# 100 W brushless motor, 80 mm frame

**Who and why**
- Our drives brand sells to builders of small conveyors, feeders and packing machines. They want a flat three-phase brushless DC motor with Hall sensors, to run from our separate driver.
- Mid-priced. 20,000 a year, made under contract.

**Performance**
- 24 V, 100 W: 0.24 N m continuous at 4,000 rpm, and 0.48 N m for up to 5 s at the same speed.
- The driver gives 5 A rms, and 10 A rms at the peak.
- Belt pull of 75 N, 20 mm in front of the mounting face. Thrust of 15 N either way, without axial rattle.
- Smooth at low speed: cogging under 5 % of rated torque.

**Size and mass**
- No more than 55 mm behind the mounting face, and no wider than that face.
- The cable outlet may stand up to 60 mm from the shaft's axis, free cable not counted.
- 1.1 kg at most.

**Must fit**
- Machine: 80 mm square face, pilot 73 h7 and 2 mm high, four M5 bolts on a 69.58 mm square with their heads behind the face.
- Pulley: shaft 12 h6, 30 mm long, with a flat 25 mm long, run-out included, and 11 mm across.
- Driver, 250 mm away: Mini-Fit Jr plug, 3 ways (W, U, V on pins 1 to 3); Micro-Fit plug, 6 ways (+5 V on 1, ground on 5, Hall U, V, W on 6, 3, 4).
- Three Hall signals 120 electrical degrees apart, on 5 V and 30 mA at most. The driver has the pull-ups.

**Environment and safety**
- Indoors, 0 to 40 °C, dry, some dust.
- Class B winding insulation, 500 V test to the frame.
- A 30 N tug on the cable must not load any joint inside.

**Maker**
- A contract motor factory with press, machine, grinding, winding, welding and electronics shops. Its suppliers cover castings, forgings, extrusions, sintered parts, plastics, rubber and catalogue parts.

## Design

**Fitting the torque into 55 mm**

At 4,000 rpm, or 419 rad/s, 100 W is 0.24 N m. The face is 80 mm square but the body may be only 55 mm deep, so diameter is cheap and length is not. I choose a 41 mm rotor in a 42 mm bore, with a 16 mm stack. The shear on the rotor's surface at rated torque is 0.24 / (2 × 21.1 cm³) = 5.7 kPa, which is modest for a motor without a fan. A slimmer 29 mm rotor would need (41/29)² × 16 = 32 mm of stack for the same shear, and the body would grow to 66 mm.

Twelve teeth and eight poles give each tooth a coil of its own. The coil heads stand only about 6 mm beyond the stack, and a needle winder can lay them directly. A distributed winding would have coils crossing each other at both ends.

The front bearing's boss reaches into the ring of coil heads. The bearing runs from 2 to 10 mm behind the mounting face, and its boss ends at 13.4 mm, beside heads that begin at 8.4 mm. With heads behind the boss, the stack would start at 19.2 mm instead of 14.2 mm, and those 5 mm would use up the allowance before any clearance. At the rear, the sensor board is a half ring round the bearing boss. The body ends at 50 mm.

**Thirteen turns on 24 V**

The driver's voltage settles the turns. Thirteen turns a tooth, four teeth in series and star connection should give about 4.9 V peak between leads per 1,000 rpm. The field comes from neodymium arcs 2.5 mm thick. At its crest the EMF equals 0.047 N m/A; averaged over a commutation step I count on 0.045. So 0.24 N m takes 5.3 A in the two conducting phases, or 4.4 A rms before friction and iron loss.

At 4,000 rpm the back EMF is 19.6 V. Peak torque draws 10.7 A, and 0.19 ohm adds 2 V. That leaves 2.4 V for the inductance at each commutation. With fourteen turns the EMF alone is 21.1 V, and under 1 V would remain.

The wire is 0.95 mm copper. Eight turns fill the first layer, and five lie over them at the wide end of the slot. This leaves a lane for the 2.1 mm needle behind the 2.6 mm slot mouth. Glass-filled nylon insulators are pushed in from both ends. Their liners are 7.8 mm long, so a 0.4 mm band of bare steel stays halfway along each slot. The wire passes it with nearly 1 mm of air.

The magnets are crowned to a 10 mm radius. Their gap widens from 0.5 mm in the middle to 1.7 mm at the edges, which softens the cogging. At 4,000 rpm each 3.3 g magnet pulls outward with 11 N on about 200 mm² of glue, or 0.06 MPa, so I leave out a retaining sleeve.

**Keeping half a millimetre of air**

A tubular housing would add a piece, a fit and a joint in the heat's way out. I leave the stack bare and clamp it between two bells with four M4 × 35 screws. The screws cannot centre anything: in 4.5 mm holes they allow 0.25 mm of offset, half the air gap. So four sheets at each end are trimmed to a circle, and eight lugs on each bell reach over them with 0.04 mm of play on the diameter. The lugs stop 0.15 mm short, so that the bells bear on the stack.

At 1.6 N m each screw pulls about 2 kN. Its thread reaches 9 mm into the rear bell.

Both bells are die-cast in A380. At 20,000 a year a die pays for itself and cores out the flange's corners and the rib pockets, which would take long to mill. The castings have 1° of draft outside, 2.5° on most cores, and stock on the faces that are turned. The corners behind the flange are cut back to 26.8 mm from the centre lines, to leave room for the mounting bolts' heads.

The sheets are 0.5 mm M400-50A, stamped and interlocked in the die. Each is turned a quarter from the last, which spreads the strip's thickness error round the stack.

**Belt pull and thrust**

The bearings' centres are 35.8 mm apart, and the belt pulls 26 mm ahead of the front one. The front bearing carries 75 × 61.8 / 35.8 = 130 N and the rear one 55 N. A 6001 has a rating near 5 kN, so its grease will age before its races do. A smaller rear bearing would carry the load too, but I use one size and one seat diameter. The shaft is stainless 303, and bending reaches about 12 MPa at the grinding relief beside the front bearing. Press fit and warm stainless both widen the inner rings, so I order C3 clearance.

A wave washer behind the rear bearing takes out the play. Pressed from 3.4 to 1.8 mm at 20 N/mm, it gives 32 N, twice the thrust. The front outer ring sits between a shoulder and a circlip, so even a hard knock on the shaft moves the rotor only by the clip's 0.1 mm and the bearing's own play, and cannot flatten the washer. The price is a spring stressed to an estimated 1,030 MPa. A steel shim keeps its crests off the aluminium, and other thicknesses make up for the stack's tolerance.

**Switching at the right moment**

Latches laid on the board would be more than 9 mm from the rotor's magnets, too far to switch cleanly. I add a bonded ring magnet, 34 mm across, behind the rotor and stand three latches beside its rim in a moulded holder. With four pole pairs, 120 electrical degrees are 30 mechanical, which is the tooth pitch. So each latch stands behind a tooth, one belonging to the phase before its own. Ring and arcs are magnetised in one fixture, since nothing keys the ring to the shaft. The latches draw 3 × 7 = 21 mA.

**A cable that gets pulled**

The phase leads are crimped to the windings in sleeved splices, laced to a coil head and varnished; the sensor leads are soldered to the board. All eight leave through a window in the rear bell into a nylon hood, whose 45° slope sends them out in one tube. A cable tie behind the slope's wall grips tube and leads. It is 7.8 mm across its band and the exit is 6.8 mm, so a tug ends on the hood. A rubber bush, squeezed by a clamp cap, closes the tube round the leads.

**Putting it together**

The stator is wound, crimped, laced and varnished as a unit. The rotor core is pressed on the shaft's knurl, and magnets and rear bearing follow. The front bearing and its circlip go into the front bell, and the shaft is pressed through while a sleeve backs the inner ring. The board, shim and washer go into the rear bell, then the stator. Front bell and rotor come down together on a guide, because the magnets pull sideways. The hood and then the plugs come last. The hood opens with two screws; the board needs the motor split.

**Against the brief**

- Continuous torque: to be tested for heat. Copper loss is about 5.3² × 0.19 = 5 W cold; iron loss at 267 Hz comes on top and has yet to be worked out.
- Peak torque at 4,000 rpm: to be tested. I estimate 23.7 V out of 24 V, the thinnest margin here, and that is with cold copper. At 100 °C the winding drops 0.6 V more, which is too much unless the warm magnets' lower EMF makes up for it. I must work out the hot case before release; if it fails, the coils need twelve turns, and the current rises by a twelfth, so the driver may have to give more than 5 and 10 A rms.
- Driver current: to be tested; losses will bring it close to 5 and 10 A rms. The power contacts bear 7 A with these leads, so the driver must end a peak within 10 s.
- Belt pull: met, 130 N on a front bearing rated near 5 kN. Thrust without rattle: met, 32 N of preload against 15 N.
- Cogging: to be tested; I expect about 2 %.
- Depth: met, 50 mm of 55. Width: not shown; 79.92 mm is drawn, but casting tolerance and paint can exceed the 0.08 mm left, so the bells must be drawn narrower or their sides milled. Cable outlet: met, 54.4 mm from the axis, of 60. Mass: met, 0.98 kg of 1.1.
- Pilot, bolts, shaft, flat and plugs: met as specified. Cable reach: met, about 300 mm for 250.
- Hall supply: met, 21 mA of 30. Hall spacing: met by layout; timing is tested on each motor.
- Temperature, class B insulation and the 500 V test: to be tested. The leads are the coolest-rated part, so beyond their splices they are routed clear of the coil heads. But they are rated 80 °C, and the phase leads' crimped ends lie on a head that class B lets reach 130 °C. That stays open: those leads must change to a 130 °C type, unless the head proves to stay below 80 °C.
- Dust: to be tested. There is no lip seal, only bearing shields behind a 2 mm gap round the shaft. A seal would add drag and length.
- 30 N tug: to be tested. The bush's cone leaves only 0.5 mm of wall at the exit's edge, where the tie bears; if that edge gives way, the slope's wall must be thickened.
- Yearly volume: suits the dies and moulds chosen. Price: not costed.

design.py (build123d, millimetres) builds the pieces and their assembly, and ends with product, the parts list, where each made piece names the folder of its shop programs. Its other words: bodies: what moves as one, the first standing still; joins: how the copies of a body hold; joints: a tree, each at 0 in the pose drawn; flexible: thin and springy; cables: drawn only; order: each copy with the way it comes from, and how far; show: about six seconds of the product at work; stands: false if it is held, hung or bolted down; mounted: what a wall, door or bench holds; in_place: wound, tied or threaded where it sits; carries: the load of its use; yearly: how many are made in a year; spec: the ratings, loads, sizes and flows of such a product; drives: what moves each axis; tools: tool points with their payload; tolerances: datums, sizes and fits that matter, by piece. Part 1 of 2:

FILE: design.py
"""Brushless DC motor, 80 mm frame: 100 W at 24 V, eight poles, twelve slots, three Hall sensors.

Motor pieces are built about z, the shaft's axis: z runs rearward from the mounting face, and +y points to the hood.
"""
import functools
import math

from build123d import *


# Mounting face
FRAME = 79.92
FLANGE_T, FLANGE_R = 10.5, 5
BODY_L = 50
PILOT_D, PILOT_H = 72.985, 2
RELIEF_W, RELIEF_DEEP = 1, 0.2  # ring groove at the pilot's root
BOLT_PITCH, BOLT_D, BOLT_SINK = 69.58, 5.5, 7
OPENING_D = 16  # round the shaft, in both bells
SCALLOP, SCALLOP_R = 26.8, 7.5  # corners cut back to clear the mounting bolts
TIE_CIRCLE, TIE_ANGLE = 82, 58
TIE_HOLE, TIE_BORE, TIE_SEAT = 4.5, 8, 4.2
TIE_D, TIE_L, TIE_DRILL, TIE_THREAD = 4, 35, 3.3, 11

# Stator core
SHEET, LAMINATIONS, REGISTER_SHEETS = 0.5, 32, 4
STACK_L = LAMINATIONS * SHEET
STACK_FRONT = 14.2
STACK_REAR = STACK_FRONT + STACK_L
STACK_R = 3
REGISTER_D, REGISTER_PLAY = 89, 0.04
LUG_PLAY = 0.15  # at the lugs' tips, so that the bells bear on their seats
LUG_H = REGISTER_SHEETS * SHEET - LUG_PLAY
NOTCH_W, NOTCH_DEEP = 2, 0.8  # one a sheet; each sheet lies a quarter turn on
TEETH, POLES = 12, 8
TOOTH_PITCH = 360 / TEETH
BORE_D, AIR_GAP = 42, 0.5
TOOTH_W, TIP_BACK, SLOT_BOTTOM, SLOT_MOUTH, SLOT_R = 6, 22.4, 34.6, 2.6, 0.5
LOBE_CIRCLE, LOBE_ANGLE = 80.6, 32  # interlocks, and the bells' pockets over them
LOCK_D, LOCK_H, LOCK_HOLE = 2, 0.25, 1.97  # each sheet's two pegs press into the next one's holes

# Bells
BELL_R, REAR_EDGE_R = 5, 1
DRAFT, CORE_DRAFT, CAST_FILLET, STOCK = 1, 2.5, 1, 0.5
ROOM_D, LOBE_POCKET = 74.6, 5.2
BOSS_D, RIB_T, RIB_POCKET_D = 33, 2.4, 70
FRONT_FLOOR, FRONT_RIB_TOP, FRONT_RIBS = 1, 7, 8
CORNER_POCKET, CORNER_REACH, CORNER_FLOOR = 7, 39.3, 2.5
REAR_L = BODY_L - STACK_REAR
REAR_WALL, REAR_RIB_H, REAR_RIBS, REAR_BOSS = 2.5, 2.5, 5, 38.5
WINDOW_W, WINDOW_L, WINDOW_R = 16, 12, 2  # for the leads, under the hood
LEAD_IN = 0.4

# Bearings: 6001-2Z in H7 bores, on k5 journals; C3 clearance, since the fit and the warm stainless shaft widen the inner rings
BEARING_BORE, BEARING_D, BEARING_W = 12, 28, 8
SEAT_D = BEARING_D + 0.01  # the middle of H7: the rear ring slides
RING_OUTSIDE, RING_EDGE, SHIELD_BORE, SHIELD_T = 17.1, 0.3, 17.7, 0.3
BALL_D, BALL_CIRCLE, BALL_PLAY = 4.76, 20, 0.02
FRONT_BEARING, REAR_BEARING = 2, 37.8
CLIP_T, CLIP_B, CLIP_LUG, CLIP_HOLE, CLIP_GAP = 1.2, 2.9, 4.8, 2, 5.4  # DIN 472, 28 x 1.2: it fixes the front ring, so that no push on the shaft flattens the wave washer
CLIP_GROOVE, CLIP_SLOT, CLIP_EDGE = 29.4, 1.3, 2.1
CLIP_SEAT = FRONT_BEARING + BEARING_W + CLIP_SLOT
FRONT_BOSS = CLIP_SEAT + CLIP_EDGE
RACE_RELIEF_D, RACE_RELIEF_DEEP = 24, 1
WAVE_OD, WAVE_ID, WAVE_T, WAVE_H = 27.6, 23, 0.3, 1.8  # 3.4 high when free, 20 N/mm: 32 N and 1,030 MPa as fitted, against 15 N of rated thrust
SHIM_D, SHIM_BORE, SHIM_T = 27.8, 20, 0.5  # DIN 988, 28 d12; thinner ones are swapped in or added to suit the stack's height
WAVE_SEAT = REAR_BEARING + BEARING_W + WAVE_H + SHIM_T

# Shaft and rotor
SHAFT_D, SHAFT_OUT, SHAFT_CHAMFER = 11.994, 30, 0.5
FLAT_L, FLAT_ACROSS, FLAT_R, FLAT_ANGLE = 25, 11, 2, 35
CENTRE_D, CENTRE_SINK, CENTRE_DEEP = 1, 2.12, 2  # DIN 332 A1
JOURNAL_D, JOURNAL_FROM, SHAFT_END = 12.005, 1, 48.5
UNDERCUT_W, UNDERCUT_D = 1, 11.6  # grinding reliefs
COLLAR_D, CORE_BORE, KNURL_D, GUIDE_D, RING_SEAT_D = 16.5, 15, 15.06, 14.9, 13.96  # KNURL_D: over the crests, which are ground to size
MAGNET_T, MAGNET_W, MAGNET_CROWN, GLUE_GAP = 2.5, 12.5, 10, 0.03  # crowned against cogging; 4.9 V peak per 1,000 rpm with 13 turns a tooth
ROTOR_D = BORE_D - 2 * AIR_GAP
CORE_D = ROTOR_D - 2 * MAGNET_T - 2 * GLUE_GAP
CORE_RIB_H, MAGNET_PLAY, CORE_LOCK_CIRCLE = 0.8, 0.2, 25
RING_D, RING_BORE, RING_T, RING_AT = 34, 14, 4, 33  # sensor magnet

# Insulators and windings
LINER_T, LINER_PLAY, LINER_L, MOULD_DRAFT = 0.8, 0.1, 7.8, 0.5
PLATE_T, PLATE_D, PLATE_BORE, CROWN_R = 1.2, 73, 42.6, 1
CHEEK_T, CHEEK_W, INNER_CHEEK, OUTER_CHEEK, CHEEK_H = 0.9, 9, 22.1, 33.8, 5
TUNNEL_W, RAIL_H, RAIL_R = 3, 3, 0.35  # two rails carry each coil head, and leave a tunnel under it for the lacing tape
COPPER_D, WIRE_D, WIRE_PITCH, WIRE_BEND = 0.95, 1.04, 1.06, 1.6  # bare, and over its enamel: 0.19 ohm across two phases with their leads
LAYER_TURNS = (8, 5)  # the second layer stays in the wide end of the slot: a lane as wide as the mouth is left for the winder's needle, 2.1 thick
COIL_OUT, COIL_SIDE, HEAD_SUNK = 33.1, 4.5, 0.3  # first turn: along the tooth, beside it, and where its round head begins
LINK_OUT, LINK_SIDE, LINK_LEVELS = 35.25, 4.9, (1.8, 3, 4.2)  # from coil to coil, behind the outer cheeks; each phase lies above the one wound before
FIRST_TOOTH = 240
START_WAYS = ([(31.5, 258), (29, 292)], [(31.4, 290)], [])  # radius and angle of the corners in each phase's tail to its splice
END_WAYS = ([(30, 186), (26.6, 213)], [(28.8, 213)], [])  # and in its tail to the star point
TAIL_IN, TAIL_STRAIGHT = 5, 2  # each end is stripped of its enamel as far as it enters its splice
SPLICE_D, SPLICE_L, SPLICE_TOOTH, SPLICE_BED, SPLICE_TILT = 3.2, 12, 330, (28.8, 7.58), 4  # the splices lie on a coil head: along its tooth, and above the stack
STAR_L, STAR_TOOTH, STAR_BED = 8, 240, (26.7, 8.03)
TAPE_W, TAPE_T, KNOT = 2.5, 0.4, (2.4, 1.2)
POWER_LEVEL, SENSOR_LEVEL = 39.2, 37.4  # the leads run clear of the warm coil heads

# Sensor board
BOARD_T, BOARD_BACK, BOARD_D, BOARD_BORE = 1.6, 42.6, 63, 35
POST_CIRCLE, POST_D, POST_ANGLES = 53, 6, (18, 90, 162)
SMALL_D, SMALL_DRILL, SMALL_CLEAR, SMALL_HEAD = 2.5, 2.05, 2.7, (5, 2.1)  # M2.5
BOARD_SCREW_L, POST_THREAD, POST_DRILLED = 6, 5.2, 5.9
HALL_R, HALL_ANGLES, HALL_BODY, HALL_AT = 19.4, (60, 90, 120), (1.5, 4.1, 3), 34
HALL_PITCH, HALL_LEG, HALL_HOLE, LEG_OUT = 1.27, 0.4, 0.75, 1
HOLDER_IN, HOLDER_WALL, HOLDER_PLAY, HOLDER_SPAN, HOLDER_FOOT, HOLDER_OUT = 17.6, 0.9, 0.1, 94, 1.2, 23.7
PEG_D, PEG_L, PEG_R, PEG_ANGLES = 1.5, 1.8, 22.4, (48, 132)
PAD_PITCH, PAD_HOLE, FIRST_PAD = 2.2, 0.9, (-5.5, 25.7)

# Hood, built with x rearward and z up from the middle of its seat
HOOD_AT, HOOD_L, HOOD_W, HOOD_H = 33.7, 29.6, 36.2, 14.4
HOOD_R, HOOD_EDGE_R, HOOD_DRAFT = 1.6, 0.8, 1.5
DOME_ALONG, DOME_ACROSS = 30, 80
HOOD_WALL, SLOPE_WALL, ROOM_EDGE_R, WELL_EDGE_R = 1.8, 3, 0.35, 0.2
HOOD_SCREWS, HOOD_WELL = 27.6, 5.6
HOOD_SCREW_L, HOOD_SCREW_SEAT, COLUMN_D, SPIGOT_D, SPIGOT_H, SPIGOT_PLAY = 8, 3.3, 8.4, 4.5, 0.8, 0.3
SPIGOT_SEAT = (SPIGOT_D + SPIGOT_PLAY, SPIGOT_H + SPIGOT_PLAY)
SLOPE, EXIT_X, EXIT_Z, CAP_T = 45, -9.6, 8.2, 2.8  # where the harness crosses the cap's seam
CAP_SCREWS, CAP_WELL, CAP_WELL_DEEP = 18, 5.2, 1.8
CAP_SCREW_D, CAP_SCREW_L, CAP_CLEAR, CAP_PILOT, CAP_PILOT_DEEP, CAP_BOSS_W = 2.2, 8, 2.4, 1.8, 7.6, 4.4
BUSH_D, BUSH_SEAT, DRILL_POINT, NOSE_D, NOSE_H = 10.2, 1.5, 118, 8, 1.9  # the bush is about 5 long, with its nose in the cap
BUSH_SQUEEZE, BUSH_GRIP = 0.5, 0.3  # squeezed, it closes the tube's bore to 4.4, on leads that need 4.7
GROMMET_WALL, GROMMET_LIP, GROMMET_H, GROMMET_SQUEEZE = 1.2, 1.2, 3, 0.2

# Harness
TUBE_D, TUBE_BORE, EXIT_D, TUBE_STRAIGHT = 6.4, 5.4, 6.8, 4
NECK_D, TUBE_FLARE = 5.8, (0.8, 0.2)  # behind the hood's wall a cable tie draws the tube down onto the leads
STRAP_W, STRAP_T, STRAP_HEAD = 2.5, 1, (5, 3.6, 4.7)
STRAP_AT = SLOPE_WALL + STRAP_HEAD[2] / 2
NECK_BORE, NECK_END = NECK_D - (TUBE_D - TUBE_BORE), STRAP_AT + STRAP_W / 2
SHRINK_T, SHRINK_L = 0.35, 22
POWER_LEAD_D, SENSOR_LEAD_D = 1.7, 1.2  # UL 1061, 20 and 24 AWG
POWER_PITCH, POWER_BODY, POWER_SILO = 4.2, (13.8, 5.4, 11.6), (3.6, 8)  # Molex Mini-Fit Jr 39-01-4031
SENSOR_PITCH, SENSOR_BODY, SENSOR_SILO = 3, (9.85, 6.85, 7.4), (2.5, 6.6)  # Molex Micro-Fit 43025-0600
POWER_CONTACT, SENSOR_CONTACT = (2.2, 14.5), (1.6, 10)  # across and long
LANCE, LANCE_L, CONTACT_NOSE, CONTACT_CRIMP = 0.35, 2.2, 1, 3
LEAD_BEND, LEAD_PLAY = 3, 0.2  # in lead diameters; and in the tube
RING_RADII, RING_ANGLES = (31.6, 33.4, 35.2), (20, 52)  # corners of the phase leads on their way round to the window, outside the board's screws
HOOD_WAYS = {  # each lead's corner under the window, its corner in the window, and how far behind the harness tie it turns into the tube
    "W": ((6.2, 34.9), (4.1, 40.7, 38), 1.8), "V": ((3.9, 33.6), (4.4, 40.2, 35.7), 1.8), "U": ((2.9, 29.8), (0.6, 41, 35.6), 2.4),
    "+5V": ((-1.4, 32.6), (-0.8, 39.6, 35.2), 1.3), "Hall V": ((-2.3, 34.4), (-2.8, 40.4, 33.9), 1.3), "Hall W": ((-4.8, 33.7), (-1.7, 40.3, 36.5), 1.3),
    "Hall U": ((-5.6, 34.8), (-1.8, 42.6, 34.5), 1.3), "GND": ((-6.5, 35.7), (-3.5, 42.4, 35), 1.6),
}

TUBE_WAY = [(7, 1.5, 106), (-11, 2.5, 116), (-32, 2, 118.5), (-53.5, -2, 119.5), (-64.5, 7, 114), (-61.5, 20.5, 103),
            (-48.5, 30, 94), (-34.5, 28, 93), (-23, 24.5, 100), (-18, 24, 112), (-13.5, 15, 122)]
TUBE_END_WAY = (0.14, -0.84, 0.52)
LEAD_WAYS = {
    "W": [(-16.4, 3.1, 127.7), (-17.2, -4.6, 117.2), (-29, 4.9, 105.4), (-47.3, 15.7, 103.3), (-57.2, 21.5, 97.1), (-63.6, 19.3, 97.7), (-64.9, 14.5, 100), (-60.4, 10.2, 101.9)],
    "V": [(-15.9, 1.7, 125), (-18.6, -3.3, 116), (-33.7, -1.9, 109), (-45.2, 18.3, 104.2), (-56.7, 20.1, 99.2), (-64.7, 14.2, 98.2), (-65, 10, 101), (-61.4, 8, 105.7)],
    "U": [(-20, 1.2, 123.9), (-20.4, -2.9, 118.8), (-29, 5.7, 107.3), (-43.5, 20.2, 105), (-53.7, 22.7, 97), (-59.9, 20.5, 94.9), (-63.2, 10, 99.4), (-60.1, 8.5, 102.8)],
    "+5V": [(-20.4, -1.1, 124.7), (-22.2, -4.7, 118.4), (-32, 4.3, 111), (-42.2, 24.1, 102.3), (-50.3, 22.7, 96.7), (-56.4, 18.3, 96.3), (-58.8, 16.6, 103.4)],
    "Hall V": [(-18.3, 1.5, 121.2), (-23, -2.9, 115.9), (-30.6, 7.4, 108.7), (-40.1, 28.2, 99.9), (-50.9, 25.1, 95.4), (-57.4, 21.1, 94), (-59.8, 15.9, 104.1)],
    "Hall W": [(-14.6, 2.7, 124.4), (-16, -1.5, 115.8), (-28.2, 6.9, 105.4), (-41.4, 25.4, 98.5), (-51.4, 20.2, 95.2), (-58.5, 14.5, 95.2), (-60.3, 11.9, 105.1)],
    "Hall U": [(-13.6, 5.9, 124.3), (-19.8, -1.7, 115.7), (-26.1, 12.1, 105.4), (-40.5, 26.9, 98.3), (-51.6, 23, 95.4), (-59.4, 17, 95.6), (-60.3, 15.3, 105.5)],
    "GND": [(-16.7, 2.1, 122.9), (-19.8, -4.5, 118), (-29.8, 8.1, 108), (-37.9, 30, 98.8), (-49, 24.9, 94.8), (-55.6, 18.8, 94.2), (-60.8, 13.1, 105)],
}
POWER_PLUG = ((-51, 12.5, 110), (-0.71, -0.28, 0.65), (0.67, 0.03, 0.74))  # wire entry, along the row, toward the silos
SENSOR_PLUG = ((-55.5, 20.5, 116.5), (-0.58, 0.8, 0.12), (0.3, 0.07, 0.95))
LEADS = {  # colour, pin, angle in the tube; one lead lies in the middle
    "W": ("#1478d2", 1, -68), "V": ("#e6d23c", 3, 0), "U": ("#e8583c", 2, 68),
    "+5V": ("#d2232d", 1, 120), "Hall V": ("#e6d23c", 3, 160), "Hall W": ("#1478d2", 4, None), "Hall U": ("#e8583c", 6, 240), "GND": ("#1a1a1a", 5, 200),
}
PHASES = ("U", "V", "W")
SIGNALS = [name for name in LEADS if name not in PHASES]  # in the order of the board's pads
# Each latch stands behind a tooth of the phase before its own, so that Hall U switches with the back EMF from U to V
HALL_SIGNALS = [f"Hall {PHASES[(round((angle - FIRST_TOOTH) / TOOTH_PITCH) + 1) % len(PHASES)]}" for angle in HALL_ANGLES]

BASE = (Align.CENTER, Align.CENTER, Align.MIN)
MOTOR = Location(Plane((0, 0, FRAME / 2), x_dir=(0, 1, 0), z_dir=(1, 0, 0)))
HOOD = Pos(HOOD_AT, 0, FRAME)
SEAM = Plane((EXIT_X, 0, EXIT_Z), x_dir=(0, -1, 0), z_dir=(-math.sin(math.radians(SLOPE)), 0, math.cos(math.radians(SLOPE))))


def polar(r, angle, z=0):
    return Vector(r * math.cos(math.radians(angle)), r * math.sin(math.radians(angle)), z)


def lean(height, angle):
    return height * math.tan(math.radians(angle))


TIES = [polar(TIE_CIRCLE / 2, TIE_ANGLE + 90 * k) for k in range(4)]
BOLTS = [Vector(x * BOLT_PITCH / 2, y * BOLT_PITCH / 2) for x, y in ((1, 1), (-1, 1), (-1, -1), (1, -1))]
LOCKS, LOCK_HOLES = ([polar(LOBE_CIRCLE / 2, LOBE_ANGLE + 90 * k) for k in quarters] for quarters in ((0, 2), (1, 3)))
CORE_LOCKS, CORE_LOCK_HOLES = ([polar(CORE_LOCK_CIRCLE / 2, 90 * k) for k in quarters] for quarters in ((0, 2), (1, 3)))
POSTS = [polar(POST_CIRCLE / 2, a) for a in POST_ANGLES]
PEGS = [polar(PEG_R, a) for a in PEG_ANGLES]
PADS = [Vector(FIRST_PAD) - Vector(k * PAD_PITCH, 0) for k in range(5)]


def turned(*points):
    """The solid that an outline of (radius, z) sweeps about z."""
    with BuildPart() as body:
        with BuildSketch(Plane.XZ):
            Polygon(*points, align=None)
        revolve(axis=Axis.Z)
    return body.part


def drafted(sketch, start, end, angle=CORE_DRAFT, radius=0):
    """A sketch drawn from one height to another, narrowing by the draft angle, with round edges at its end."""
    root = Plane((0, 0, start), z_dir=(0, 0, end - start))
    with BuildPart() as body:
        for face in sketch.faces():
            prism = Solid.extrude(face.moved(Pos(0, 0, start)), (0, 0, end - start))
            add(prism.draft(prism.faces().sort_by(Axis.Z)[1:-1], root, angle))
        if radius:
            fillet(body.edges().filter_by_position(Axis.Z, end - 0.01, end + 0.01), radius)
    return body.part


def pin(d, mouth, tip, draft=CORE_DRAFT, radius=0):
    """A core pin, or a peg: d across at its mouth, with a round edge at its tip if it has a radius."""
    with BuildPart() as body:
        add(turned((0, mouth), (d / 2, mouth), (d / 2 - lean(abs(tip - mouth), draft), tip), (0, tip)))
        if radius:
            fillet(body.edges().filter_by_position(Axis.Z, tip - 0.01, tip + 0.01), radius)
    return body.part


# ---------------------------------------------------------------- bells

def body_outline(corner_r):
    with BuildSketch() as outline:
        Rectangle(FRAME, FRAME)
        with GridLocations(2 * SCALLOP + FRAME, 2 * SCALLOP + FRAME, 2, 2):
            RectangleRounded(FRAME, FRAME, SCALLOP_R, mode=Mode.SUBTRACT)
        fillet([v for v in outline.vertices() if max(abs(v.X), abs(v.Y)) > FRAME / 2 - 0.01], corner_r)
    return outline.sketch


def room_outline():
    """The room for the coil heads, with a pocket in each lobe that holds no tie screw."""
    with BuildSketch() as room:
        Circle(ROOM_D / 2)
        for angle in (LOBE_ANGLE, LOBE_ANGLE + 90):
            SlotCenterToCenter(LOBE_CIRCLE, LOBE_POCKET, rotation=angle)
        fillet([v for v in room.vertices() if abs(math.hypot(v.X, v.Y) - ROOM_D / 2) < 0.01 and abs(v.Y) > 1], 2 * CAST_FILLET)
    return room.sketch


def corner_pocket():
    """Cores out a corner of the flange from inside: into the lobe, and toward the mounting hole as far as the scallop lets it."""
    with BuildSketch() as pocket:
        for angle, reach in ((LOBE_ANGLE, LOBE_CIRCLE / 2 - 0.3), (45, CORNER_REACH - CORNER_POCKET / 2)):
            SlotCenterPoint(polar(reach - 4, angle), polar(reach, angle), CORNER_POCKET)
        with Locations(polar(CORNER_REACH - CORNER_POCKET - 1, (LOBE_ANGLE + 45) / 2)):
            Circle(CORNER_POCKET / 2 + 0.5)
        fillet([v for v in pocket.vertices() if 36 < Vector(v).length < CORNER_REACH and LOBE_ANGLE < math.degrees(math.atan2(v.Y, v.X)) < 45], CAST_FILLET)
    return pocket.sketch


def rib_pockets(ribs, first, posts=()):
    with BuildSketch() as pockets:
        Circle(RIB_POCKET_D / 2)
        Circle(BOSS_D / 2 + 1.5 * CAST_FILLET, mode=Mode.SUBTRACT)
        with PolarLocations(RIB_POCKET_D / 4, ribs, first):
            Rectangle(RIB_POCKET_D / 2 + 2, RIB_T, mode=Mode.SUBTRACT)
        for post in posts:
            with Locations(post):
                Circle(POST_D / 2 + CAST_FILLET / 2, mode=Mode.SUBTRACT)
        fillet(pockets.vertices(), 1.8 * CAST_FILLET)
    return pockets.sketch


def boss(d, top, root):
    """A drafted boss with a fillet at its root."""
    r, way = d / 2 + lean(abs(top - root), CORE_DRAFT), math.copysign(1, root - top)
    with BuildPart() as body:
        with BuildSketch(Plane.XZ) as section:
            Polygon((0, top), (d / 2, top), (r, root), (r + CAST_FILLET, root), (r + CAST_FILLET, root + way), (0, root + way), align=None)
            fillet(section.vertices().sort_by_distance((r, root))[0], 0.8 * CAST_FILLET)
        revolve(axis=Axis.Z)
    return body.part


def register_cut(stock=0, draft=0):
    """What is taken out for the stack, which lies beyond z = 0: all but eight lugs."""
    r, tip = REGISTER_D / 2 - stock, LUG_H + stock
    mouth = [(r + lean(LUG_H, draft), tip)] if stock else [(r, tip - LEAD_IN), (r + LEAD_IN, tip)]
    return turned((0, stock), (r, stock), *mouth, (FRAME, tip), (FRAME, 2 * tip), (0, 2 * tip))


@functools.cache
def front_casting():
    """The front bell as it leaves the die, which parts at the mounting face."""
    seat, top = STACK_FRONT + STOCK, FRONT_BOSS
    with BuildPart() as bell:
        with BuildSketch(mode=Mode.PRIVATE) as flange:
            RectangleRounded(FRAME, FRAME, FLANGE_R)
        add(drafted(flange.sketch, 0, FLANGE_T, DRAFT))
        add(drafted(body_outline(BELL_R), 0, seat + LUG_H, DRAFT))
        add(drafted(flange.sketch, 0, -STOCK))
        add(boss(PILOT_D + 2 * STOCK, -PILOT_H - STOCK, -STOCK))
        with Locations((0, 0, STACK_FRONT)):
            add(register_cut(STOCK, CORE_DRAFT), mode=Mode.SUBTRACT)
        add(drafted(room_outline(), seat, FRONT_RIB_TOP, radius=CAST_FILLET), mode=Mode.SUBTRACT)
        with PolarLocations(0, 4):
            add(drafted(corner_pocket(), seat, CORNER_FLOOR, radius=CAST_FILLET), mode=Mode.SUBTRACT)
        add(boss(BOSS_D, top, FRONT_RIB_TOP))
        add(drafted(rib_pockets(FRONT_RIBS, TIE_ANGLE), FRONT_RIB_TOP, FRONT_FLOOR, radius=CAST_FILLET), mode=Mode.SUBTRACT)
        add(pin(BEARING_D - STOCK, top, FRONT_BEARING + STOCK, radius=STOCK), mode=Mode.SUBTRACT)
        add(pin(RACE_RELIEF_D - 2 * STOCK, top, FRONT_BEARING - RACE_RELIEF_DEEP + STOCK, radius=STOCK), mode=Mode.SUBTRACT)
        add(pin(OPENING_D - STOCK, FRONT_BEARING, -PILOT_H - STOCK), mode=Mode.SUBTRACT)
        with Locations(BOLTS):
            add(pin(BOLT_D - STOCK, FLANGE_T, -STOCK, 1.5), mode=Mode.SUBTRACT)
        with Locations(TIES):
            add(pin(TIE_BORE - 2 * STOCK, -STOCK, TIE_SEAT - STOCK), mode=Mode.SUBTRACT)
            add(pin(TIE_HOLE - STOCK, seat, TIE_SEAT - STOCK), mode=Mode.SUBTRACT)
    return bell.part


def make_front_bell():
    r, top, relief = SEAT_D / 2, FRONT_BOSS, FRONT_BEARING - RACE_RELIEF_DEEP
    with BuildPart() as bell:
        add(front_casting())
        with Locations((0, 0, STACK_FRONT)):
            add(register_cut(), mode=Mode.SUBTRACT)
        add(turned((0, top), (r + LEAD_IN, top), (r, top - LEAD_IN), (r, FRONT_BEARING), (RACE_RELIEF_D / 2, FRONT_BEARING), (RACE_RELIEF_D / 2, relief),
                   (OPENING_D / 2, relief), (OPENING_D / 2, -2 * PILOT_H), (0, -2 * PILOT_H)), mode=Mode.SUBTRACT)  # bearing seat
        with Locations((0, 0, CLIP_SEAT - CLIP_SLOT)):
            Cylinder(CLIP_GROOVE / 2, CLIP_SLOT, align=BASE, mode=Mode.SUBTRACT)
        add(turned((0, -PILOT_H), (PILOT_D / 2 - LEAD_IN, -PILOT_H), (PILOT_D / 2, LEAD_IN - PILOT_H), (PILOT_D / 2, RELIEF_DEEP), (PILOT_D / 2 + RELIEF_W, RELIEF_DEEP),
                   (PILOT_D / 2 + RELIEF_W, 0), (FRAME, 0), (FRAME, -2 * PILOT_H), (0, -2 * PILOT_H)), mode=Mode.SUBTRACT)  # mounting face and pilot
        with Locations(Plane.XY.reverse()):
            with GridLocations(BOLT_PITCH, BOLT_PITCH, 2, 2):
                CounterSinkHole(BOLT_D / 2, BOLT_SINK / 2, counter_sink_angle=90)
        with Locations([Plane(tie, z_dir=(0, 0, -1)) for tie in TIES]):
            CounterBoreHole(TIE_HOLE / 2, TIE_BORE / 2, TIE_SEAT)
    return bell.part


def window():
    """The notch for the leads, open toward the stack; z = 0 is the rear bell's seat."""
    with BuildPart() as notch:
        with BuildSketch(Plane.XZ.offset(-RIB_POCKET_D / 2)) as section:
            half = WINDOW_W / 2 + lean(WINDOW_L + STOCK, CORE_DRAFT)
            Polygon((-half, -STOCK), (half, -STOCK), (WINDOW_W / 2, WINDOW_L), (-WINDOW_W / 2, WINDOW_L), align=None)
            fillet(section.vertices().group_by(Axis.Y)[-1], WINDOW_R)
        extrude(amount=FRAME - RIB_POCKET_D, dir=(0, 1, 0))
    return notch.part


@functools.cache
def rear_casting():
    """The rear bell as it leaves the die, which parts at the seat for the stack, z = 0."""
    floor, top = REAR_L - REAR_WALL, REAR_BOSS - STACK_REAR
    pad_l, pad_w = HOOD_AT + HOOD_L / 2 - STACK_REAR - HOOD_R / 2, HOOD_W - HOOD_R
    with BuildPart() as bell:
        add(drafted(body_outline(BELL_R), 0, REAR_L, DRAFT, REAR_EDGE_R))
        add(drafted(body_outline(BELL_R), 0, -LUG_H - STOCK, DRAFT))
        with BuildSketch():  # pad for the hood's seat
            with Locations((0, FRAME / 2 + STOCK)):
                Rectangle(pad_w, REAR_WALL, align=(Align.CENTER, Align.MAX))
        extrude(amount=pad_l, taper=DRAFT)
        add(register_cut(STOCK, CORE_DRAFT), rotation=(180, 0, 0), mode=Mode.SUBTRACT)
        add(drafted(room_outline(), -STOCK, floor - REAR_RIB_H, radius=CAST_FILLET), mode=Mode.SUBTRACT)
        add(boss(BOSS_D, top, floor - REAR_RIB_H))
        with Locations(POSTS):
            add(pin(POST_D + CAST_FILLET / 2, floor - REAR_RIB_H, BOARD_BACK - STACK_REAR))
        add(drafted(rib_pockets(REAR_RIBS, POST_ANGLES[0], POSTS), floor - REAR_RIB_H, floor, radius=CAST_FILLET), mode=Mode.SUBTRACT)
        add(window(), mode=Mode.SUBTRACT)
        add(pin(BEARING_D - STOCK, top, WAVE_SEAT - STACK_REAR - STOCK, radius=STOCK), mode=Mode.SUBTRACT)
        add(pin(OPENING_D - STOCK, floor - 1, REAR_L), mode=Mode.SUBTRACT)
        with Locations(TIES):
            add(pin(TIE_DRILL - 0.2, -STOCK, 0.35 * REAR_L), mode=Mode.SUBTRACT)
            add(pin(TIE_DRILL - 0.2, REAR_L, 0.65 * REAR_L), mode=Mode.SUBTRACT)
    return bell.part


def make_rear_bell():
    r, top, seat = SEAT_D / 2, REAR_BOSS - STACK_REAR, WAVE_SEAT - STACK_REAR
    hood_seat = Plane((0, FRAME / 2, HOOD_AT - STACK_REAR), x_dir=(1, 0, 0), z_dir=(0, 1, 0))
    with BuildPart() as bell:
        add(rear_casting())
        add(register_cut(), rotation=(180, 0, 0), mode=Mode.SUBTRACT)
        add(turned((0, top), (r + LEAD_IN, top), (r, top + LEAD_IN), (r, seat), (OPENING_D / 2, seat), (OPENING_D / 2, REAR_L), (0, REAR_L)), mode=Mode.SUBTRACT)
        split(bisect_by=hood_seat, keep=Keep.BOTTOM)
        with Locations([Plane(tie, z_dir=(0, 0, -1)) for tie in TIES]):
            CounterBoreHole(TIE_DRILL / 2, TIE_D / 2, TIE_THREAD)
        with Locations([Pos(post) * Pos(0, 0, BOARD_BACK - STACK_REAR) for post in POSTS]):
            Cylinder(SMALL_D / 2, POST_THREAD, align=BASE, mode=Mode.SUBTRACT)
            Cylinder(SMALL_DRILL / 2, POST_DRILLED, align=BASE, mode=Mode.SUBTRACT)
        with Locations(hood_seat):
            with GridLocations(HOOD_SCREWS, 0, 2, 1):
                CounterBoreHole(SMALL_D / 2, SPIGOT_SEAT[0] / 2, SPIGOT_SEAT[1], depth=HOOD_SCREW_L)
    return bell.part


# ---------------------------------------------------------------- stator

def slot_outline(inset=0, mouth=SLOT_MOUTH):
    """The slot that lies about +x, between two parallel-sided teeth, with its mouth into the bore."""
    half = TOOTH_PITCH / 2
    back, side, bottom = TIP_BACK + inset, TOOTH_W / 2 + inset, SLOT_BOTTOM - inset
    lip = lean(back, half) - mouth / 2 / math.cos(math.radians(half))
    flank = [Vector(u, t).rotate(Axis.Z, -half) for u, t in ((back, lip), (back, side), (bottom, side))]
    lower = [(BORE_D / 2 - 1.5, -mouth / 2), *((p.X, p.Y) for p in flank)]
    with BuildSketch() as slot:
        Polygon(*lower, (bottom / math.cos(math.radians(half)), 0), *((x, -y) for x, y in reversed(lower)), align=None)
        if not inset:
            fillet([v for v in slot.vertices() if v.X > BORE_D / 2 and abs(abs(v.Y) - mouth / 2) > 0.01], SLOT_R)
    return slot.sketch


def stator_blank(register):
    with BuildSketch() as blank:
        add(body_outline(STACK_R))
        if register:
            Circle((REGISTER_D - REGISTER_PLAY) / 2, mode=Mode.INTERSECT)
        with Locations((FRAME / 2, 0)):
            Rectangle(2 * NOTCH_DEEP, NOTCH_W, mode=Mode.SUBTRACT)
    return blank.sketch


def lamination(sketch, locks):
    """One sheet with its half-sheared pegs: each stands out behind and leaves a pit in front."""
    with BuildPart() as sheet:
        extrude(sketch, amount=SHEET)
        with Locations(locks):
            Cylinder(LOCK_D / 2, LOCK_H, align=BASE, mode=Mode.SUBTRACT)
        with Locations([lock + Vector(0, 0, SHEET) for lock in locks]):
            Cylinder(LOCK_D / 2, LOCK_H, align=BASE)
    return sheet.part


def stator_sheet(register):
    with BuildSketch() as sheet:
        add(stator_blank(register))
        Circle(BORE_D / 2, mode=Mode.SUBTRACT)
        with PolarLocations(0, TEETH, TOOTH_PITCH / 2):
            add(slot_outline(), mode=Mode.SUBTRACT)
        with Locations(TIES):
            Circle(TIE_HOLE / 2, mode=Mode.SUBTRACT)
        with Locations(LOCK_HOLES):
            Circle(LOCK_HOLE / 2, mode=Mode.SUBTRACT)
    return sheet.sketch


def make_stator_lamination():
    return lamination(stator_sheet(register=False), LOCKS)


def make_register_lamination():
    return lamination(stator_sheet(register=True), LOCKS)


def winding_room():
    """The drafted room inside one slot liner."""
    return drafted(slot_outline(LINER_PLAY + LINER_T), PLATE_T, -LINER_L, MOULD_DRAFT)


def make_insulator():
    """Lines half of each slot and covers one end of the teeth; z = 0 lies on the stack."""
    with BuildPart() as insulator:
        with BuildSketch():
            Circle(PLATE_D / 2)
            Circle(PLATE_BORE / 2, mode=Mode.SUBTRACT)
        extrude(amount=PLATE_T)
        with BuildSketch(mode=Mode.PRIVATE) as liner:
            add(slot_outline(LINER_PLAY, SLOT_MOUTH / 2))
            split(bisect_by=Plane.YZ.offset(BORE_D / 2))
            fillet([v for v in liner.vertices() if abs(v.Y) > SLOT_MOUTH / 2 or abs(v.Y) < 0.01], SLOT_R)
        with PolarLocations(0, TEETH, TOOTH_PITCH / 2):
            add(drafted(liner.sketch, 0, -LINER_L, MOULD_DRAFT))
            add(winding_room(), mode=Mode.SUBTRACT)
        fillet([e for e in insulator.edges().filter_by_position(Axis.Z, PLATE_T - 0.01, PLATE_T + 0.01).filter_by(GeomType.LINE) if e.length > TOOTH_W], CROWN_R)
        with BuildSketch(Plane.XY.offset(PLATE_T)):  # cheeks that keep each coil on its tooth, split at the tunnel
            for inside in (INNER_CHEEK, OUTER_CHEEK):
                with PolarLocations(inside + CHEEK_T / 2, TEETH):
                    Rectangle(CHEEK_T, CHEEK_W)
                    Rectangle(2 * CHEEK_T, TUNNEL_W, mode=Mode.SUBTRACT)
        extrude(amount=CHEEK_H - PLATE_T, taper=MOULD_DRAFT)
        with BuildSketch(mode=Mode.PRIVATE) as rails:
            with Locations([((INNER_CHEEK + OUTER_CHEEK + CHEEK_T) / 2, side * (TUNNEL_W + CHEEK_T) / 2) for side in (-1, 1)]):
                Rectangle(OUTER_CHEEK - INNER_CHEEK, CHEEK_T)
        with PolarLocations(0, TEETH):
            add(drafted(rails.sketch, PLATE_T, RAIL_H, MOULD_DRAFT, RAIL_R))
    return insulator.part


def head_plane(tooth):
    """Across a rear coil head: x runs along the tooth from the shaft's axis, y rises from the stack, and z points back along the tails."""
    return Plane((0, 0, STACK_REAR), x_dir=polar(1, tooth), z_dir=polar(1, tooth - 90))


SPLICE_ROW = [Vector(SPLICE_BED) + polar(k * SPLICE_D, -SPLICE_TILT) for k in (-1, 0, 1)]
STAR_ROW = [Vector(STAR_BED) + Vector(k * WIRE_PITCH, 0) for k in (-1, 0, 1)]
PHASE_SPLICES = [head_plane(SPLICE_TOOTH).location * Pos(at) * Rot(180, 0, 0) for at in SPLICE_ROW]
STAR_SPLICE = head_plane(STAR_TOOTH).location * Pos(STAR_BED) * Rot(180, 0, 0)


def bent(corners, radius):
    """Straights and arcs through a row of corners."""
    edges, start = [], corners[0]
    for before, corner, after in zip(corners, corners[1:], corners[2:]):
        way_in, way_out = (corner - before).normalized(), (after - corner).normalized()
        reach = lean(radius, way_in.get_angle(way_out) / 2)
        edges.append(Edge.make_line(start, corner - way_in * reach))
        start = corner + way_out * reach
        edges.append(Edge.make_tangent_arc(corner - way_in * reach, way_in, start))
    return [*edges, Edge.make_line(start, corners[-1])]


def winding_way(phase):
    """The wire of one phase, from its splice over four teeth to the star point: 0 is U, 1 is V, 2 is W."""
    def at(tooth, u, t, h):
        return Vector(u, t, STACK_REAR + h).rotate(Axis.Z, FIRST_TOOTH + (phase + tooth) * TOOTH_PITCH)

    def tail(tooth, seat, length, way):
        """The corners from the last bend over the coil heads to the end inside a splice."""
        ends = [head_plane(tooth).from_local_coords((seat.X, seat.Y, length / 2 + z)) for z in (TAIL_STRAIGHT, -TAIL_IN)]
        return [*(polar(r, angle, STACK_REAR + seat.Y) for r, angle in way), *ends]

    turns = [(k, 0) for k in range(LAYER_TURNS[0])] + [(k, 1) for k in range(LAYER_TURNS[1], 0, -1)]
    turns = [(COIL_OUT - k * WIRE_PITCH, COIL_SIDE + layer * WIRE_PITCH) for k, layer in turns]
    front, level, start, end = HEAD_SUNK - STACK_L, LINK_LEVELS[phase], SPLICE_ROW[phase], STAR_ROW[phase]
    corners = [*tail(SPLICE_TOOTH, start, SPLICE_L, START_WAYS[phase])[::-1], at(0, COIL_OUT, -COIL_SIDE, start.Y)]
    edges = []
    for tooth in range(0, TEETH, len(PHASES)):
        edges += bent([*corners, at(tooth, COIL_OUT, -COIL_SIDE, front)], WIRE_BEND)
        for (u, t), (next_u, next_t) in zip(turns, turns[1:]):
            rear = next_t - t - HEAD_SUNK  # the wire climbs onto the second layer over one head
            edges += [Edge.make_tangent_arc(at(tooth, u, -t, front), (0, 0, -1), at(tooth, u, t, front)),
                      Edge.make_line(at(tooth, u, t, front), at(tooth, u, t, rear)),
                      Edge.make_tangent_arc(at(tooth, u, t, rear), (0, 0, 1), at(tooth, next_u, -next_t, rear)),
                      Edge.make_line(at(tooth, next_u, -next_t, rear), at(tooth, next_u, -next_t, front))]
        u, t = turns[-1]
        edges.append(Edge.make_tangent_arc(at(tooth, u, -t, front), (0, 0, -1), at(tooth, u, t, front)))
        corners = [at(tooth, u, t, front), at(tooth, u, t, level), *(at(tooth + k, LINK_OUT, side * LINK_SIDE, level) for k in (1, 2) for side in (-1, 1)),
                   at(tooth + len(PHASES), COIL_OUT, -COIL_SIDE, level)]
    return edges + bent([corners[0], at(tooth, u, t, end.Y), *tail(STAR_TOOTH, end, STAR_L, END_WAYS[phase])], WIRE_BEND)


def winding(phase):
    """Four coils of 13 turns in series, from one enamelled wire with both ends stripped to the copper."""
    edges = winding_way(phase)
    ends = [Plane(edges[0] @ 0, z_dir=edges[0] % 0), Plane(edges[-1] @ 1, z_dir=-(edges[-1] % 1))]
    with BuildPart() as wire:
        with BuildSketch(ends[0]):
            Circle(WIRE_D / 2)
        sweep(path=Wire(edges), clean=False)
        with BuildSketch(*ends):
            Circle(WIRE_D)
            Circle(COPPER_D / 2, mode=Mode.SUBTRACT)
        extrude(amount=TAIL_IN, clean=False, mode=Mode.SUBTRACT)
    return wire.part


def make_winding_u():
    return winding(0)


def make_winding_v():
    return winding(1)


def make_winding_w():
    return winding(2)


def make_phase_splice():
    """A butt splice in its glass sleeve, crimped on the winding's stripped end and on the lead."""
    with BuildPart() as splice:
        Cylinder(SPLICE_D / 2, SPLICE_L)
        chamfer(splice.edges().filter_by(GeomType.CIRCLE), LEAD_IN)
        with Locations((0, 0, -SPLICE_L / 2)):
            Cylinder(COPPER_D / 2, TAIL_IN, align=BASE, mode=Mode.SUBTRACT)
        with Locations((0, 0, SPLICE_L / 2 - TAIL_IN)):
            Cylinder(POWER_LEAD_D / 2, TAIL_IN, align=BASE, mode=Mode.SUBTRACT)
    return splice.part


def make_star_splice():
    with BuildPart() as splice:
        with BuildSketch():
            SlotCenterToCenter(2 * WIRE_PITCH, SPLICE_D)
        extrude(amount=STAR_L / 2, both=True)
        fillet(splice.faces().sort_by(Axis.Z)[-1].edges(), 1)
        with Locations([(k * WIRE_PITCH, 0, -STAR_L / 2) for k in (-1, 0, 1)]):
            Cylinder(COPPER_D / 2, TAIL_IN, align=BASE, mode=Mode.SUBTRACT)
    return splice.part


def lacing(row):
    """Tape through the tunnel under a coil head and over a row of splices, drawn tight and knotted; it lies in the head's plane."""
    under, crest = math.sqrt(COIL_SIDE**2 - (TAPE_W / 2) ** 2) - HEAD_SUNK, COIL_SIDE + WIRE_PITCH - HEAD_SUNK
    skew = WIRE_PITCH / 4  # each rear head crosses to the next turn's place
    wires = [(COIL_OUT - skew, under), (COIL_OUT - (LAYER_TURNS[0] - 1) * WIRE_PITCH + skew, under), (COIL_OUT - WIRE_PITCH - skew, crest)]
    rounds = [(at, WIRE_D / 2) for at in wires] + [(at, SPLICE_D / 2) for at in (row[0], row[-1])]
    with BuildPart() as tape:
        with BuildSketch():
            for grow, mode in ((TAPE_T, Mode.ADD), (0, Mode.SUBTRACT)):
                make_hull([Edge.make_circle(r + grow, Plane(at)) for at, r in rounds], mode=mode)
            with Locations(row[1] + Vector(0, (SPLICE_D + KNOT[1] + TAPE_T) / 2)):
                RectangleRounded(*KNOT, TAPE_T)
        extrude(amount=TAPE_W / 2, both=True)
    return tape.part


def make_splice_tie():
    return lacing(SPLICE_ROW)


def make_star_tie():
    return lacing(STAR_ROW)


# ---------------------------------------------------------------- rotor

def shaft_outline(stock=0, knurl=KNURL_D / 2):
    """Radius and z along the shaft, from the output tip rearward; stock is left on what is ground."""
    out, journal, undercut, shoulder = SHAFT_D / 2 + stock, JOURNAL_D / 2 + stock, UNDERCUT_D / 2, FRONT_BEARING + BEARING_W
    front = [(SHAFT_D / 2 - SHAFT_CHAMFER, -SHAFT_OUT), (out, SHAFT_CHAMFER + stock - SHAFT_OUT), (out, JOURNAL_FROM), (journal, JOURNAL_FROM + LEAD_IN),
             (journal, shoulder - UNDERCUT_W), (undercut, shoulder - UNDERCUT_W), (undercut, shoulder), (COLLAR_D / 2 - LEAD_IN, shoulder), (COLLAR_D / 2, shoulder + LEAD_IN)]
    rear = [(COLLAR_D / 2, STACK_FRONT), (knurl, STACK_FRONT), (knurl, STACK_REAR), (GUIDE_D / 2, STACK_REAR + LEAD_IN), (GUIDE_D / 2, RING_AT),
            (RING_SEAT_D / 2, RING_AT), (RING_SEAT_D / 2, REAR_BEARING), (undercut, REAR_BEARING), (undercut, REAR_BEARING + UNDERCUT_W),
            (journal, REAR_BEARING + UNDERCUT_W), (journal, SHAFT_END - SHAFT_CHAMFER - stock), (JOURNAL_D / 2 - SHAFT_CHAMFER, SHAFT_END)]
    return front, rear


def make_shaft():
    """The core's seat is knurled, and its crests are then ground true with the journals."""
    front, rear = shaft_outline()
    sink = (CENTRE_SINK - CENTRE_D) / 2 / math.tan(math.radians(30))
    centre = [(CENTRE_SINK / 2, 0), (CENTRE_D / 2, sink), (CENTRE_D / 2, CENTRE_DEEP), (0, CENTRE_DEEP + 0.3)]
    with BuildPart() as shaft:
        add(turned(*front, *rear, *((r, SHAFT_END - z) for r, z in centre), *((r, z - SHAFT_OUT) for r, z in reversed(centre))))
        drop = SHAFT_D - FLAT_ACROSS
        run_out = FLAT_R - math.sqrt(FLAT_R**2 - (FLAT_R - drop) ** 2)
        with BuildSketch(Plane.YZ):
            with Locations((FLAT_ACROSS - SHAFT_D / 2, FLAT_L - SHAFT_OUT + run_out)):
                RectangleRounded(SHAFT_D, 2 * FLAT_L, FLAT_R, align=(Align.MIN, Align.MAX))
        extrude(amount=SHAFT_D, both=True, mode=Mode.SUBTRACT)
    return shaft.part


def core_blank():
    """The rotor core's outline: eight seats for the magnets, with ribs between."""
    with BuildSketch() as blank:
        Circle(CORE_D / 2 + CORE_RIB_H)
        with PolarLocations(CORE_D / 2, POLES):
            Rectangle(2 * MAGNET_T, MAGNET_W + MAGNET_PLAY, mode=Mode.SUBTRACT)
        Circle(CORE_D / 2)
    return blank.sketch


def make_rotor_lamination():
    with BuildSketch() as sheet:
        add(core_blank())
        Circle(CORE_BORE / 2, mode=Mode.SUBTRACT)
        with Locations(CORE_LOCK_HOLES):
            Circle(LOCK_HOLE / 2, mode=Mode.SUBTRACT)
    return lamination(sheet.sketch, CORE_LOCKS)


def make_magnet():
    with BuildPart() as magnet:
        with BuildSketch():
            with Locations((ROTOR_D / 2 - MAGNET_CROWN, 0)):
                Circle(MAGNET_CROWN)
            Circle(ROTOR_D / 2 - MAGNET_T, mode=Mode.SUBTRACT)
            Rectangle(ROTOR_D, MAGNET_W, align=(Align.MIN, Align.CENTER), mode=Mode.INTERSECT)
        extrude(amount=STACK_L)
    return magnet.part


def make_sensor_magnet():
    with BuildPart() as ring:
        Cylinder(RING_D / 2, RING_T, align=BASE)
        chamfer(ring.edges().filter_by(GeomType.CIRCLE), LEAD_IN)
        Hole(RING_BORE / 2)
    return ring.part


def make_bearing_inner_ring():
    with BuildPart() as ring:
        Cylinder(RING_OUTSIDE / 2, BEARING_W, align=BASE)
        Hole(BEARING_BORE / 2)
        fillet([e for e in ring.edges().filter_by(GeomType.CIRCLE) if e.radius < RING_OUTSIDE / 2 - 1], RING_EDGE)
        with Locations((0, 0, BEARING_W / 2)):
            Torus(BALL_CIRCLE / 2, BALL_D / 2 + BALL_PLAY, mode=Mode.SUBTRACT)
    return ring.part


def make_bearing_outer_ring():
    """With both shields, which lie back from the faces."""
    inside, middle = BALL_CIRCLE - RING_OUTSIDE / 2, BEARING_W / 2
    with BuildPart() as ring:
        with BuildSketch(Plane.XZ) as section:
            Polygon((SHIELD_BORE / 2, RING_EDGE), (RACE_RELIEF_D / 2, RING_EDGE), (RACE_RELIEF_D / 2, 0), (BEARING_D / 2, 0), (BEARING_D / 2, middle), (inside, middle),
                    (inside, RING_EDGE + SHIELD_T), (SHIELD_BORE / 2, RING_EDGE + SHIELD_T), align=None)
            fillet(section.vertices().sort_by_distance((BEARING_D / 2, 0))[0], RING_EDGE)
            mirror(about=Plane.XZ.offset(-middle))
            with Locations((BALL_CIRCLE / 2, middle)):  # the balls and their cage as one ring
                Circle(BALL_D / 2)
        revolve(axis=Axis.Z)
    return ring.part


def make_circlip():
    """DIN 472, sprung into its groove."""
    outer = CLIP_GROOVE / 2
    reach, across = outer - CLIP_LUG + CLIP_HOLE, CLIP_GAP / 2 + CLIP_HOLE
    turn = math.asin(across / reach)
    with BuildPart() as clip:
        with BuildSketch() as flat:
            Circle(outer + CLIP_B)
            with Locations((0, -0.2 * CLIP_B)):  # the ring thins toward its lugs
                Circle(outer - 0.8 * CLIP_B, mode=Mode.SUBTRACT)
            with Locations(Rot(0, 0, math.degrees(turn)) * Pos(-CLIP_GAP / 4, -outer)):
                Rectangle(2 * CLIP_HOLE + CLIP_GAP / 2, 2 * CLIP_LUG)
            mirror(about=Plane.YZ)
            Circle(outer, mode=Mode.INTERSECT)
            Rectangle(CLIP_GAP, 2 * outer, align=(Align.CENTER, Align.MAX), mode=Mode.SUBTRACT)
            fillet(flat.vertices(), 0.2 * CLIP_B)
            with Locations([(side * across, -reach * math.cos(turn)) for side in (-1, 1)]):
                Circle(CLIP_HOLE / 2, mode=Mode.SUBTRACT)
        extrude(amount=CLIP_T)
    return clip.part


def make_wave_washer():
    wave = (WAVE_H - WAVE_T) / 2
    rims = [Edge.make_spline([polar(d / 2, a, wave + wave * math.cos(math.radians(3 * a))) for a in range(0, 360, 10)], periodic=True) for d in (WAVE_ID, WAVE_OD)]
    with BuildPart() as washer:
        extrude(Face.make_surface_from_curves(*rims), amount=WAVE_T, dir=(0, 0, 1))
    return washer.part


def make_shim():
    """Keeps the wave washer's crests off the aluminium."""
    with BuildPart() as shim:
        Cylinder(SHIM_D / 2, SHIM_T, align=BASE)
        Hole(SHIM_BORE / 2)
    return shim.part


# ---------------------------------------------------------------- sensors: z = 0 is the board's back, and z points to the rotor

BOARD = MOTOR * Pos(0, 0, BOARD_BACK) * Rot(0, 180, 0)
HALL_TOP = BOARD_BACK - HALL_AT
POCKET_DEEP = HALL_TOP - BOARD_T


def on_board(point):
    """Where a point of the motor's section lies on the board, which faces forward."""
    return Vector(-point.X, point.Y)


def board_outline():
    with BuildSketch() as outline:
        Circle(BOARD_D / 2)
        Circle(BOARD_BORE / 2, mode=Mode.SUBTRACT)
        split(bisect_by=Plane.ZX)
        fillet([v for v in outline.vertices() if abs(v.Y) < 0.01], 1)
    return outline.sketch


def make_sensor_board():
    with BuildPart() as board:
        extrude(board_outline(), amount=BOARD_T)
        for points, d in ((POSTS, SMALL_CLEAR), (PEGS, PEG_D + 2 * HOLDER_PLAY), (PADS, PAD_HOLE)):
            with Locations([on_board(p) for p in points]):
                Hole(d / 2)
        with Locations([Vector(HALL_R, k * HALL_PITCH).rotate(Axis.Z, a) for a in HALL_ANGLES for k in (-1, 0, 1)]):
            Hole(HALL_HOLE / 2)
    return board.part


def make_hall_sensor():
    """A latch in a flat TO-92 case, its legs cut to length."""
    with BuildPart() as sensor:
        with Locations((0, 0, HALL_TOP - HALL_BODY[2])):
            Box(*HALL_BODY, align=BASE)
        chamfer(sensor.edges().filter_by(Axis.Z).group_by(Axis.X)[0], HALL_BODY[0] / 2)
        with BuildSketch(Plane.XY.offset(-LEG_OUT)):
            with GridLocations(0, HALL_PITCH, 1, 3):
                Rectangle(HALL_LEG, HALL_LEG)
        extrude(amount=LEG_OUT + HALL_TOP - HALL_BODY[2])
    return sensor.part

def sector(inside, outside, span):
    with BuildSketch() as arc:
        Circle(outside)
        Circle(inside, mode=Mode.SUBTRACT)
        Polygon((0, 0), polar(2 * outside, 90 - span / 2), polar(2 * outside, 90 + span / 2), align=None, mode=Mode.INTERSECT)
        fillet(arc.vertices(), HOLDER_WALL / 2)
    return arc.sketch


def pocket_outlines(grow=0):
    """The mouths of the sensors' pockets, or a wall's outline round them."""
    long, wide = (size + 2 * (HOLDER_PLAY + lean(POCKET_DEEP, MOULD_DRAFT) + grow) for size in HALL_BODY[:2])
    with BuildSketch() as outlines:
        with Locations([Pos(polar(HALL_R, angle)) * Rot(0, 0, angle) for angle in HALL_ANGLES]):
            RectangleRounded(long, wide, grow) if grow else Rectangle(long, wide)
    return outlines.sketch


def make_sensor_holder():
    """A foot on two pegs, with a closed pocket for each sensor; z = 0 lies on the board."""
    with BuildPart() as holder:
        extrude(sector(HOLDER_IN, HOLDER_OUT, HOLDER_SPAN), amount=HOLDER_FOOT)
        extrude(pocket_outlines(HOLDER_WALL), amount=POCKET_DEEP + HOLDER_WALL, taper=MOULD_DRAFT)
        extrude(pocket_outlines(), amount=POCKET_DEEP, taper=MOULD_DRAFT, mode=Mode.SUBTRACT)
        with Locations(PEGS):
            add(turned((0, 0), (PEG_D / 2, 0), (PEG_D / 2, 0.3 - PEG_L), (PEG_D / 2 - 0.3, -PEG_L), (0, -PEG_L)))
    return holder.part


# ---------------------------------------------------------------- hood

def hood_form(inset=0):
    """The hood and its cap as one body, or, with an inset, the room inside."""
    with BuildPart() as form:
        with BuildSketch():
            RectangleRounded(HOOD_L - 2 * inset, HOOD_W - 2 * inset, max(HOOD_R - inset, 0.8))
        extrude(amount=HOOD_H + 1, taper=HOOD_DRAFT)
        axis_z = HOOD_H - DOME_ACROSS
        with BuildSketch(Plane.XZ) as section:  # the top curves both ways
            with Locations((0, HOOD_H - DOME_ALONG)):
                Circle(DOME_ALONG - inset)
            with Locations((0, HOOD_H / 2)):
                Rectangle(HOOD_L + 2, 2 * HOOD_H, mode=Mode.INTERSECT)
        axis = Axis((0, 0, axis_z), (1, 0, 0))
        revolve(section.sketch.rotate(axis, -20), axis, 40, mode=Mode.INTERSECT)
        fillet(form.faces().sort_by(Axis.Z)[-1].edges(), ROOM_EDGE_R if inset else HOOD_EDGE_R)
    return form.part


def drilled(d, deep):
    """A hole from z = 0 down, with the drill's point: its cone is the bush's seat."""
    return turned((0, 0), (d / 2, 0), (d / 2, -deep), (0, -deep - lean(d / 2, 90 - DRILL_POINT / 2)))


@functools.cache
def hood_room():
    """The room under the hood, between the screw columns and the bosses for the cap's screws."""
    with BuildPart() as room:
        add(hood_form(HOOD_WALL))
        split(bisect_by=SEAM.offset(-SLOPE_WALL), keep=Keep.BOTTOM)
        with GridLocations(0, HOOD_SCREWS, 1, 2):
            add(pin(COLUMN_D + lean(2 * HOOD_H, MOULD_DRAFT), HOOD_H, 0, MOULD_DRAFT), mode=Mode.SUBTRACT)
        with BuildSketch(mode=Mode.PRIVATE) as bosses:
            with Locations([(-HOOD_L / 2, side * CAP_SCREWS / 2) for side in (-1, 1)]):
                RectangleRounded(HOOD_L + 1, CAP_BOSS_W, 1)
        add(drafted(bosses.sketch, HOOD_H, GROMMET_LIP - GROMMET_SQUEEZE, MOULD_DRAFT), mode=Mode.SUBTRACT)
    return room.part


def screw_wells():
    with BuildPart() as wells:
        with GridLocations(0, HOOD_SCREWS, 1, 2):
            add(pin(HOOD_WELL + lean(2 * (HOOD_H - HOOD_SCREW_SEAT), MOULD_DRAFT) - 0.1, HOOD_H, HOOD_SCREW_SEAT, MOULD_DRAFT, WELL_EDGE_R))
            add(pin(SMALL_CLEAR + 0.1, HOOD_SCREW_SEAT, -SPIGOT_H, MOULD_DRAFT))
    return wells.part


@functools.cache
def hood_moulding():
    with BuildPart() as hood:
        add(hood_form())
        split(bisect_by=SEAM, keep=Keep.BOTTOM)
        add(hood_room(), mode=Mode.SUBTRACT)
        with GridLocations(0, HOOD_SCREWS, 1, 2):
            add(pin(SPIGOT_D, 0, -SPIGOT_H))
        add(screw_wells(), mode=Mode.SUBTRACT)
    return hood.part


def make_hood():
    with BuildPart() as hood:
        add(hood_moulding())
        with Locations(SEAM):  # a slanted slide would mould the gland and the pilot holes; they are drilled in a jig
            add(drilled(BUSH_D, BUSH_SEAT), mode=Mode.SUBTRACT)
            add(drilled(EXIT_D, SLOPE_WALL), mode=Mode.SUBTRACT)
            with GridLocations(CAP_SCREWS, 0, 2, 1):
                add(drilled(CAP_PILOT, CAP_PILOT_DEEP), mode=Mode.SUBTRACT)
    return hood.part


def make_clamp_cap():
    """The hood's sloped corner; its screws press the bush into its cone. z = 0 is the seam."""
    with BuildPart() as cap:
        add(SEAM.to_local_coords(hood_form()))
        split(bisect_by=Plane.XY)
        split(bisect_by=Plane.XY.offset(CAP_T), keep=Keep.BOTTOM)
        add(pin(EXIT_D + lean(2 * CAP_T, MOULD_DRAFT), CAP_T, 0, MOULD_DRAFT), mode=Mode.SUBTRACT)
        add(pin(NOSE_D, 0, NOSE_H), mode=Mode.SUBTRACT)
        with GridLocations(CAP_SCREWS, 0, 2, 1):
            add(pin(CAP_WELL, CAP_T, CAP_T - CAP_WELL_DEEP, radius=WELL_EDGE_R), mode=Mode.SUBTRACT)
            Hole(CAP_CLEAR / 2)
    return cap.part


def make_cable_bush():
    """As moulded: longer than its seat and tighter than the tube."""
    bore, tip = (TUBE_D - BUSH_GRIP) / 2, -BUSH_SEAT - lean((BUSH_D - EXIT_D) / 2, 90 - DRILL_POINT / 2)
    nose = NOSE_H + BUSH_SQUEEZE
    return turned((bore, tip), (EXIT_D / 2, tip), (BUSH_D / 2, -BUSH_SEAT), (BUSH_D / 2, 0), (BUSH_D / 2 - BUSH_SQUEEZE, BUSH_SQUEEZE),
                  (NOSE_D / 2, BUSH_SQUEEZE), (NOSE_D / 2 - lean(NOSE_H, CORE_DRAFT), nose), (bore, nose))


def make_window_grommet():
    """Lines the rear bell's window, and the hood's bosses press its lip; z = 0 lies on the hood's seat."""
    with BuildPart() as grommet:
        with BuildSketch() as plug:  # it follows the window's draft
            x, y, wider = WINDOW_L / 2 + GROMMET_SQUEEZE, WINDOW_W / 2 + GROMMET_SQUEEZE, lean(WINDOW_L, CORE_DRAFT)
            Polygon((-x, -y - wider), (x, -y), (x, y), (-x, y + wider), align=None)
            fillet(plug.vertices(), WINDOW_R)
        extrude(amount=-GROMMET_H)
        with BuildSketch():
            RectangleRounded(WINDOW_L + 2 * GROMMET_LIP, WINDOW_W + 2 * GROMMET_LIP, WINDOW_R + GROMMET_LIP)
        extrude(amount=GROMMET_LIP)
        with BuildSketch():
            RectangleRounded(WINDOW_L - 2 * GROMMET_WALL, WINDOW_W - 2 * GROMMET_WALL, WINDOW_R - GROMMET_WALL / 2)
        extrude(amount=GROMMET_H, both=True, mode=Mode.SUBTRACT)
        with Locations((-WINDOW_L / 2, 0)):  # the lip is open in front, where the leads come in low
            Box(WINDOW_L, WINDOW_W - 2 * GROMMET_WALL, GROMMET_LIP, align=BASE, mode=Mode.SUBTRACT)
    return grommet.part


# ---------------------------------------------------------------- screws

def make_tie_screw():
    """ISO 4762 M4."""
    with BuildPart() as screw:
        add(turned((0, 4), (3.15, 4), (3.5, 3.6), (3.5, 0), (2, 0), (2, 0.5 - TIE_L), (1.55, -TIE_L), (0, -TIE_L)))
        with BuildSketch(Plane.XY.offset(4)):
            RegularPolygon(3 / 2, 6, major_radius=False)
        extrude(amount=-2.2, mode=Mode.SUBTRACT)
    return screw.part


def pan_screw(d, length, head_d, head_h, point):
    with BuildPart() as screw:
        add(turned((0, head_h), (head_d / 2, head_h), (head_d / 2, 0), (d / 2, 0), (d / 2, point[1] - length), (point[0] / 2, -length), (0, -length)))
        fillet(screw.faces().sort_by(Axis.Z)[-1].edges(), head_h / 2)
        with BuildSketch(Plane.XY.offset(head_h)):  # cross recess
            Rectangle(d, d / 4)
            Rectangle(d / 4, d)
        extrude(amount=-0.6 * head_h, mode=Mode.SUBTRACT)
    return screw.part


def make_board_screw():
    return pan_screw(SMALL_D, BOARD_SCREW_L, *SMALL_HEAD, point=(1.9, 0.3))


def make_hood_screw():
    return pan_screw(SMALL_D, HOOD_SCREW_L, *SMALL_HEAD, point=(1.9, 0.3))
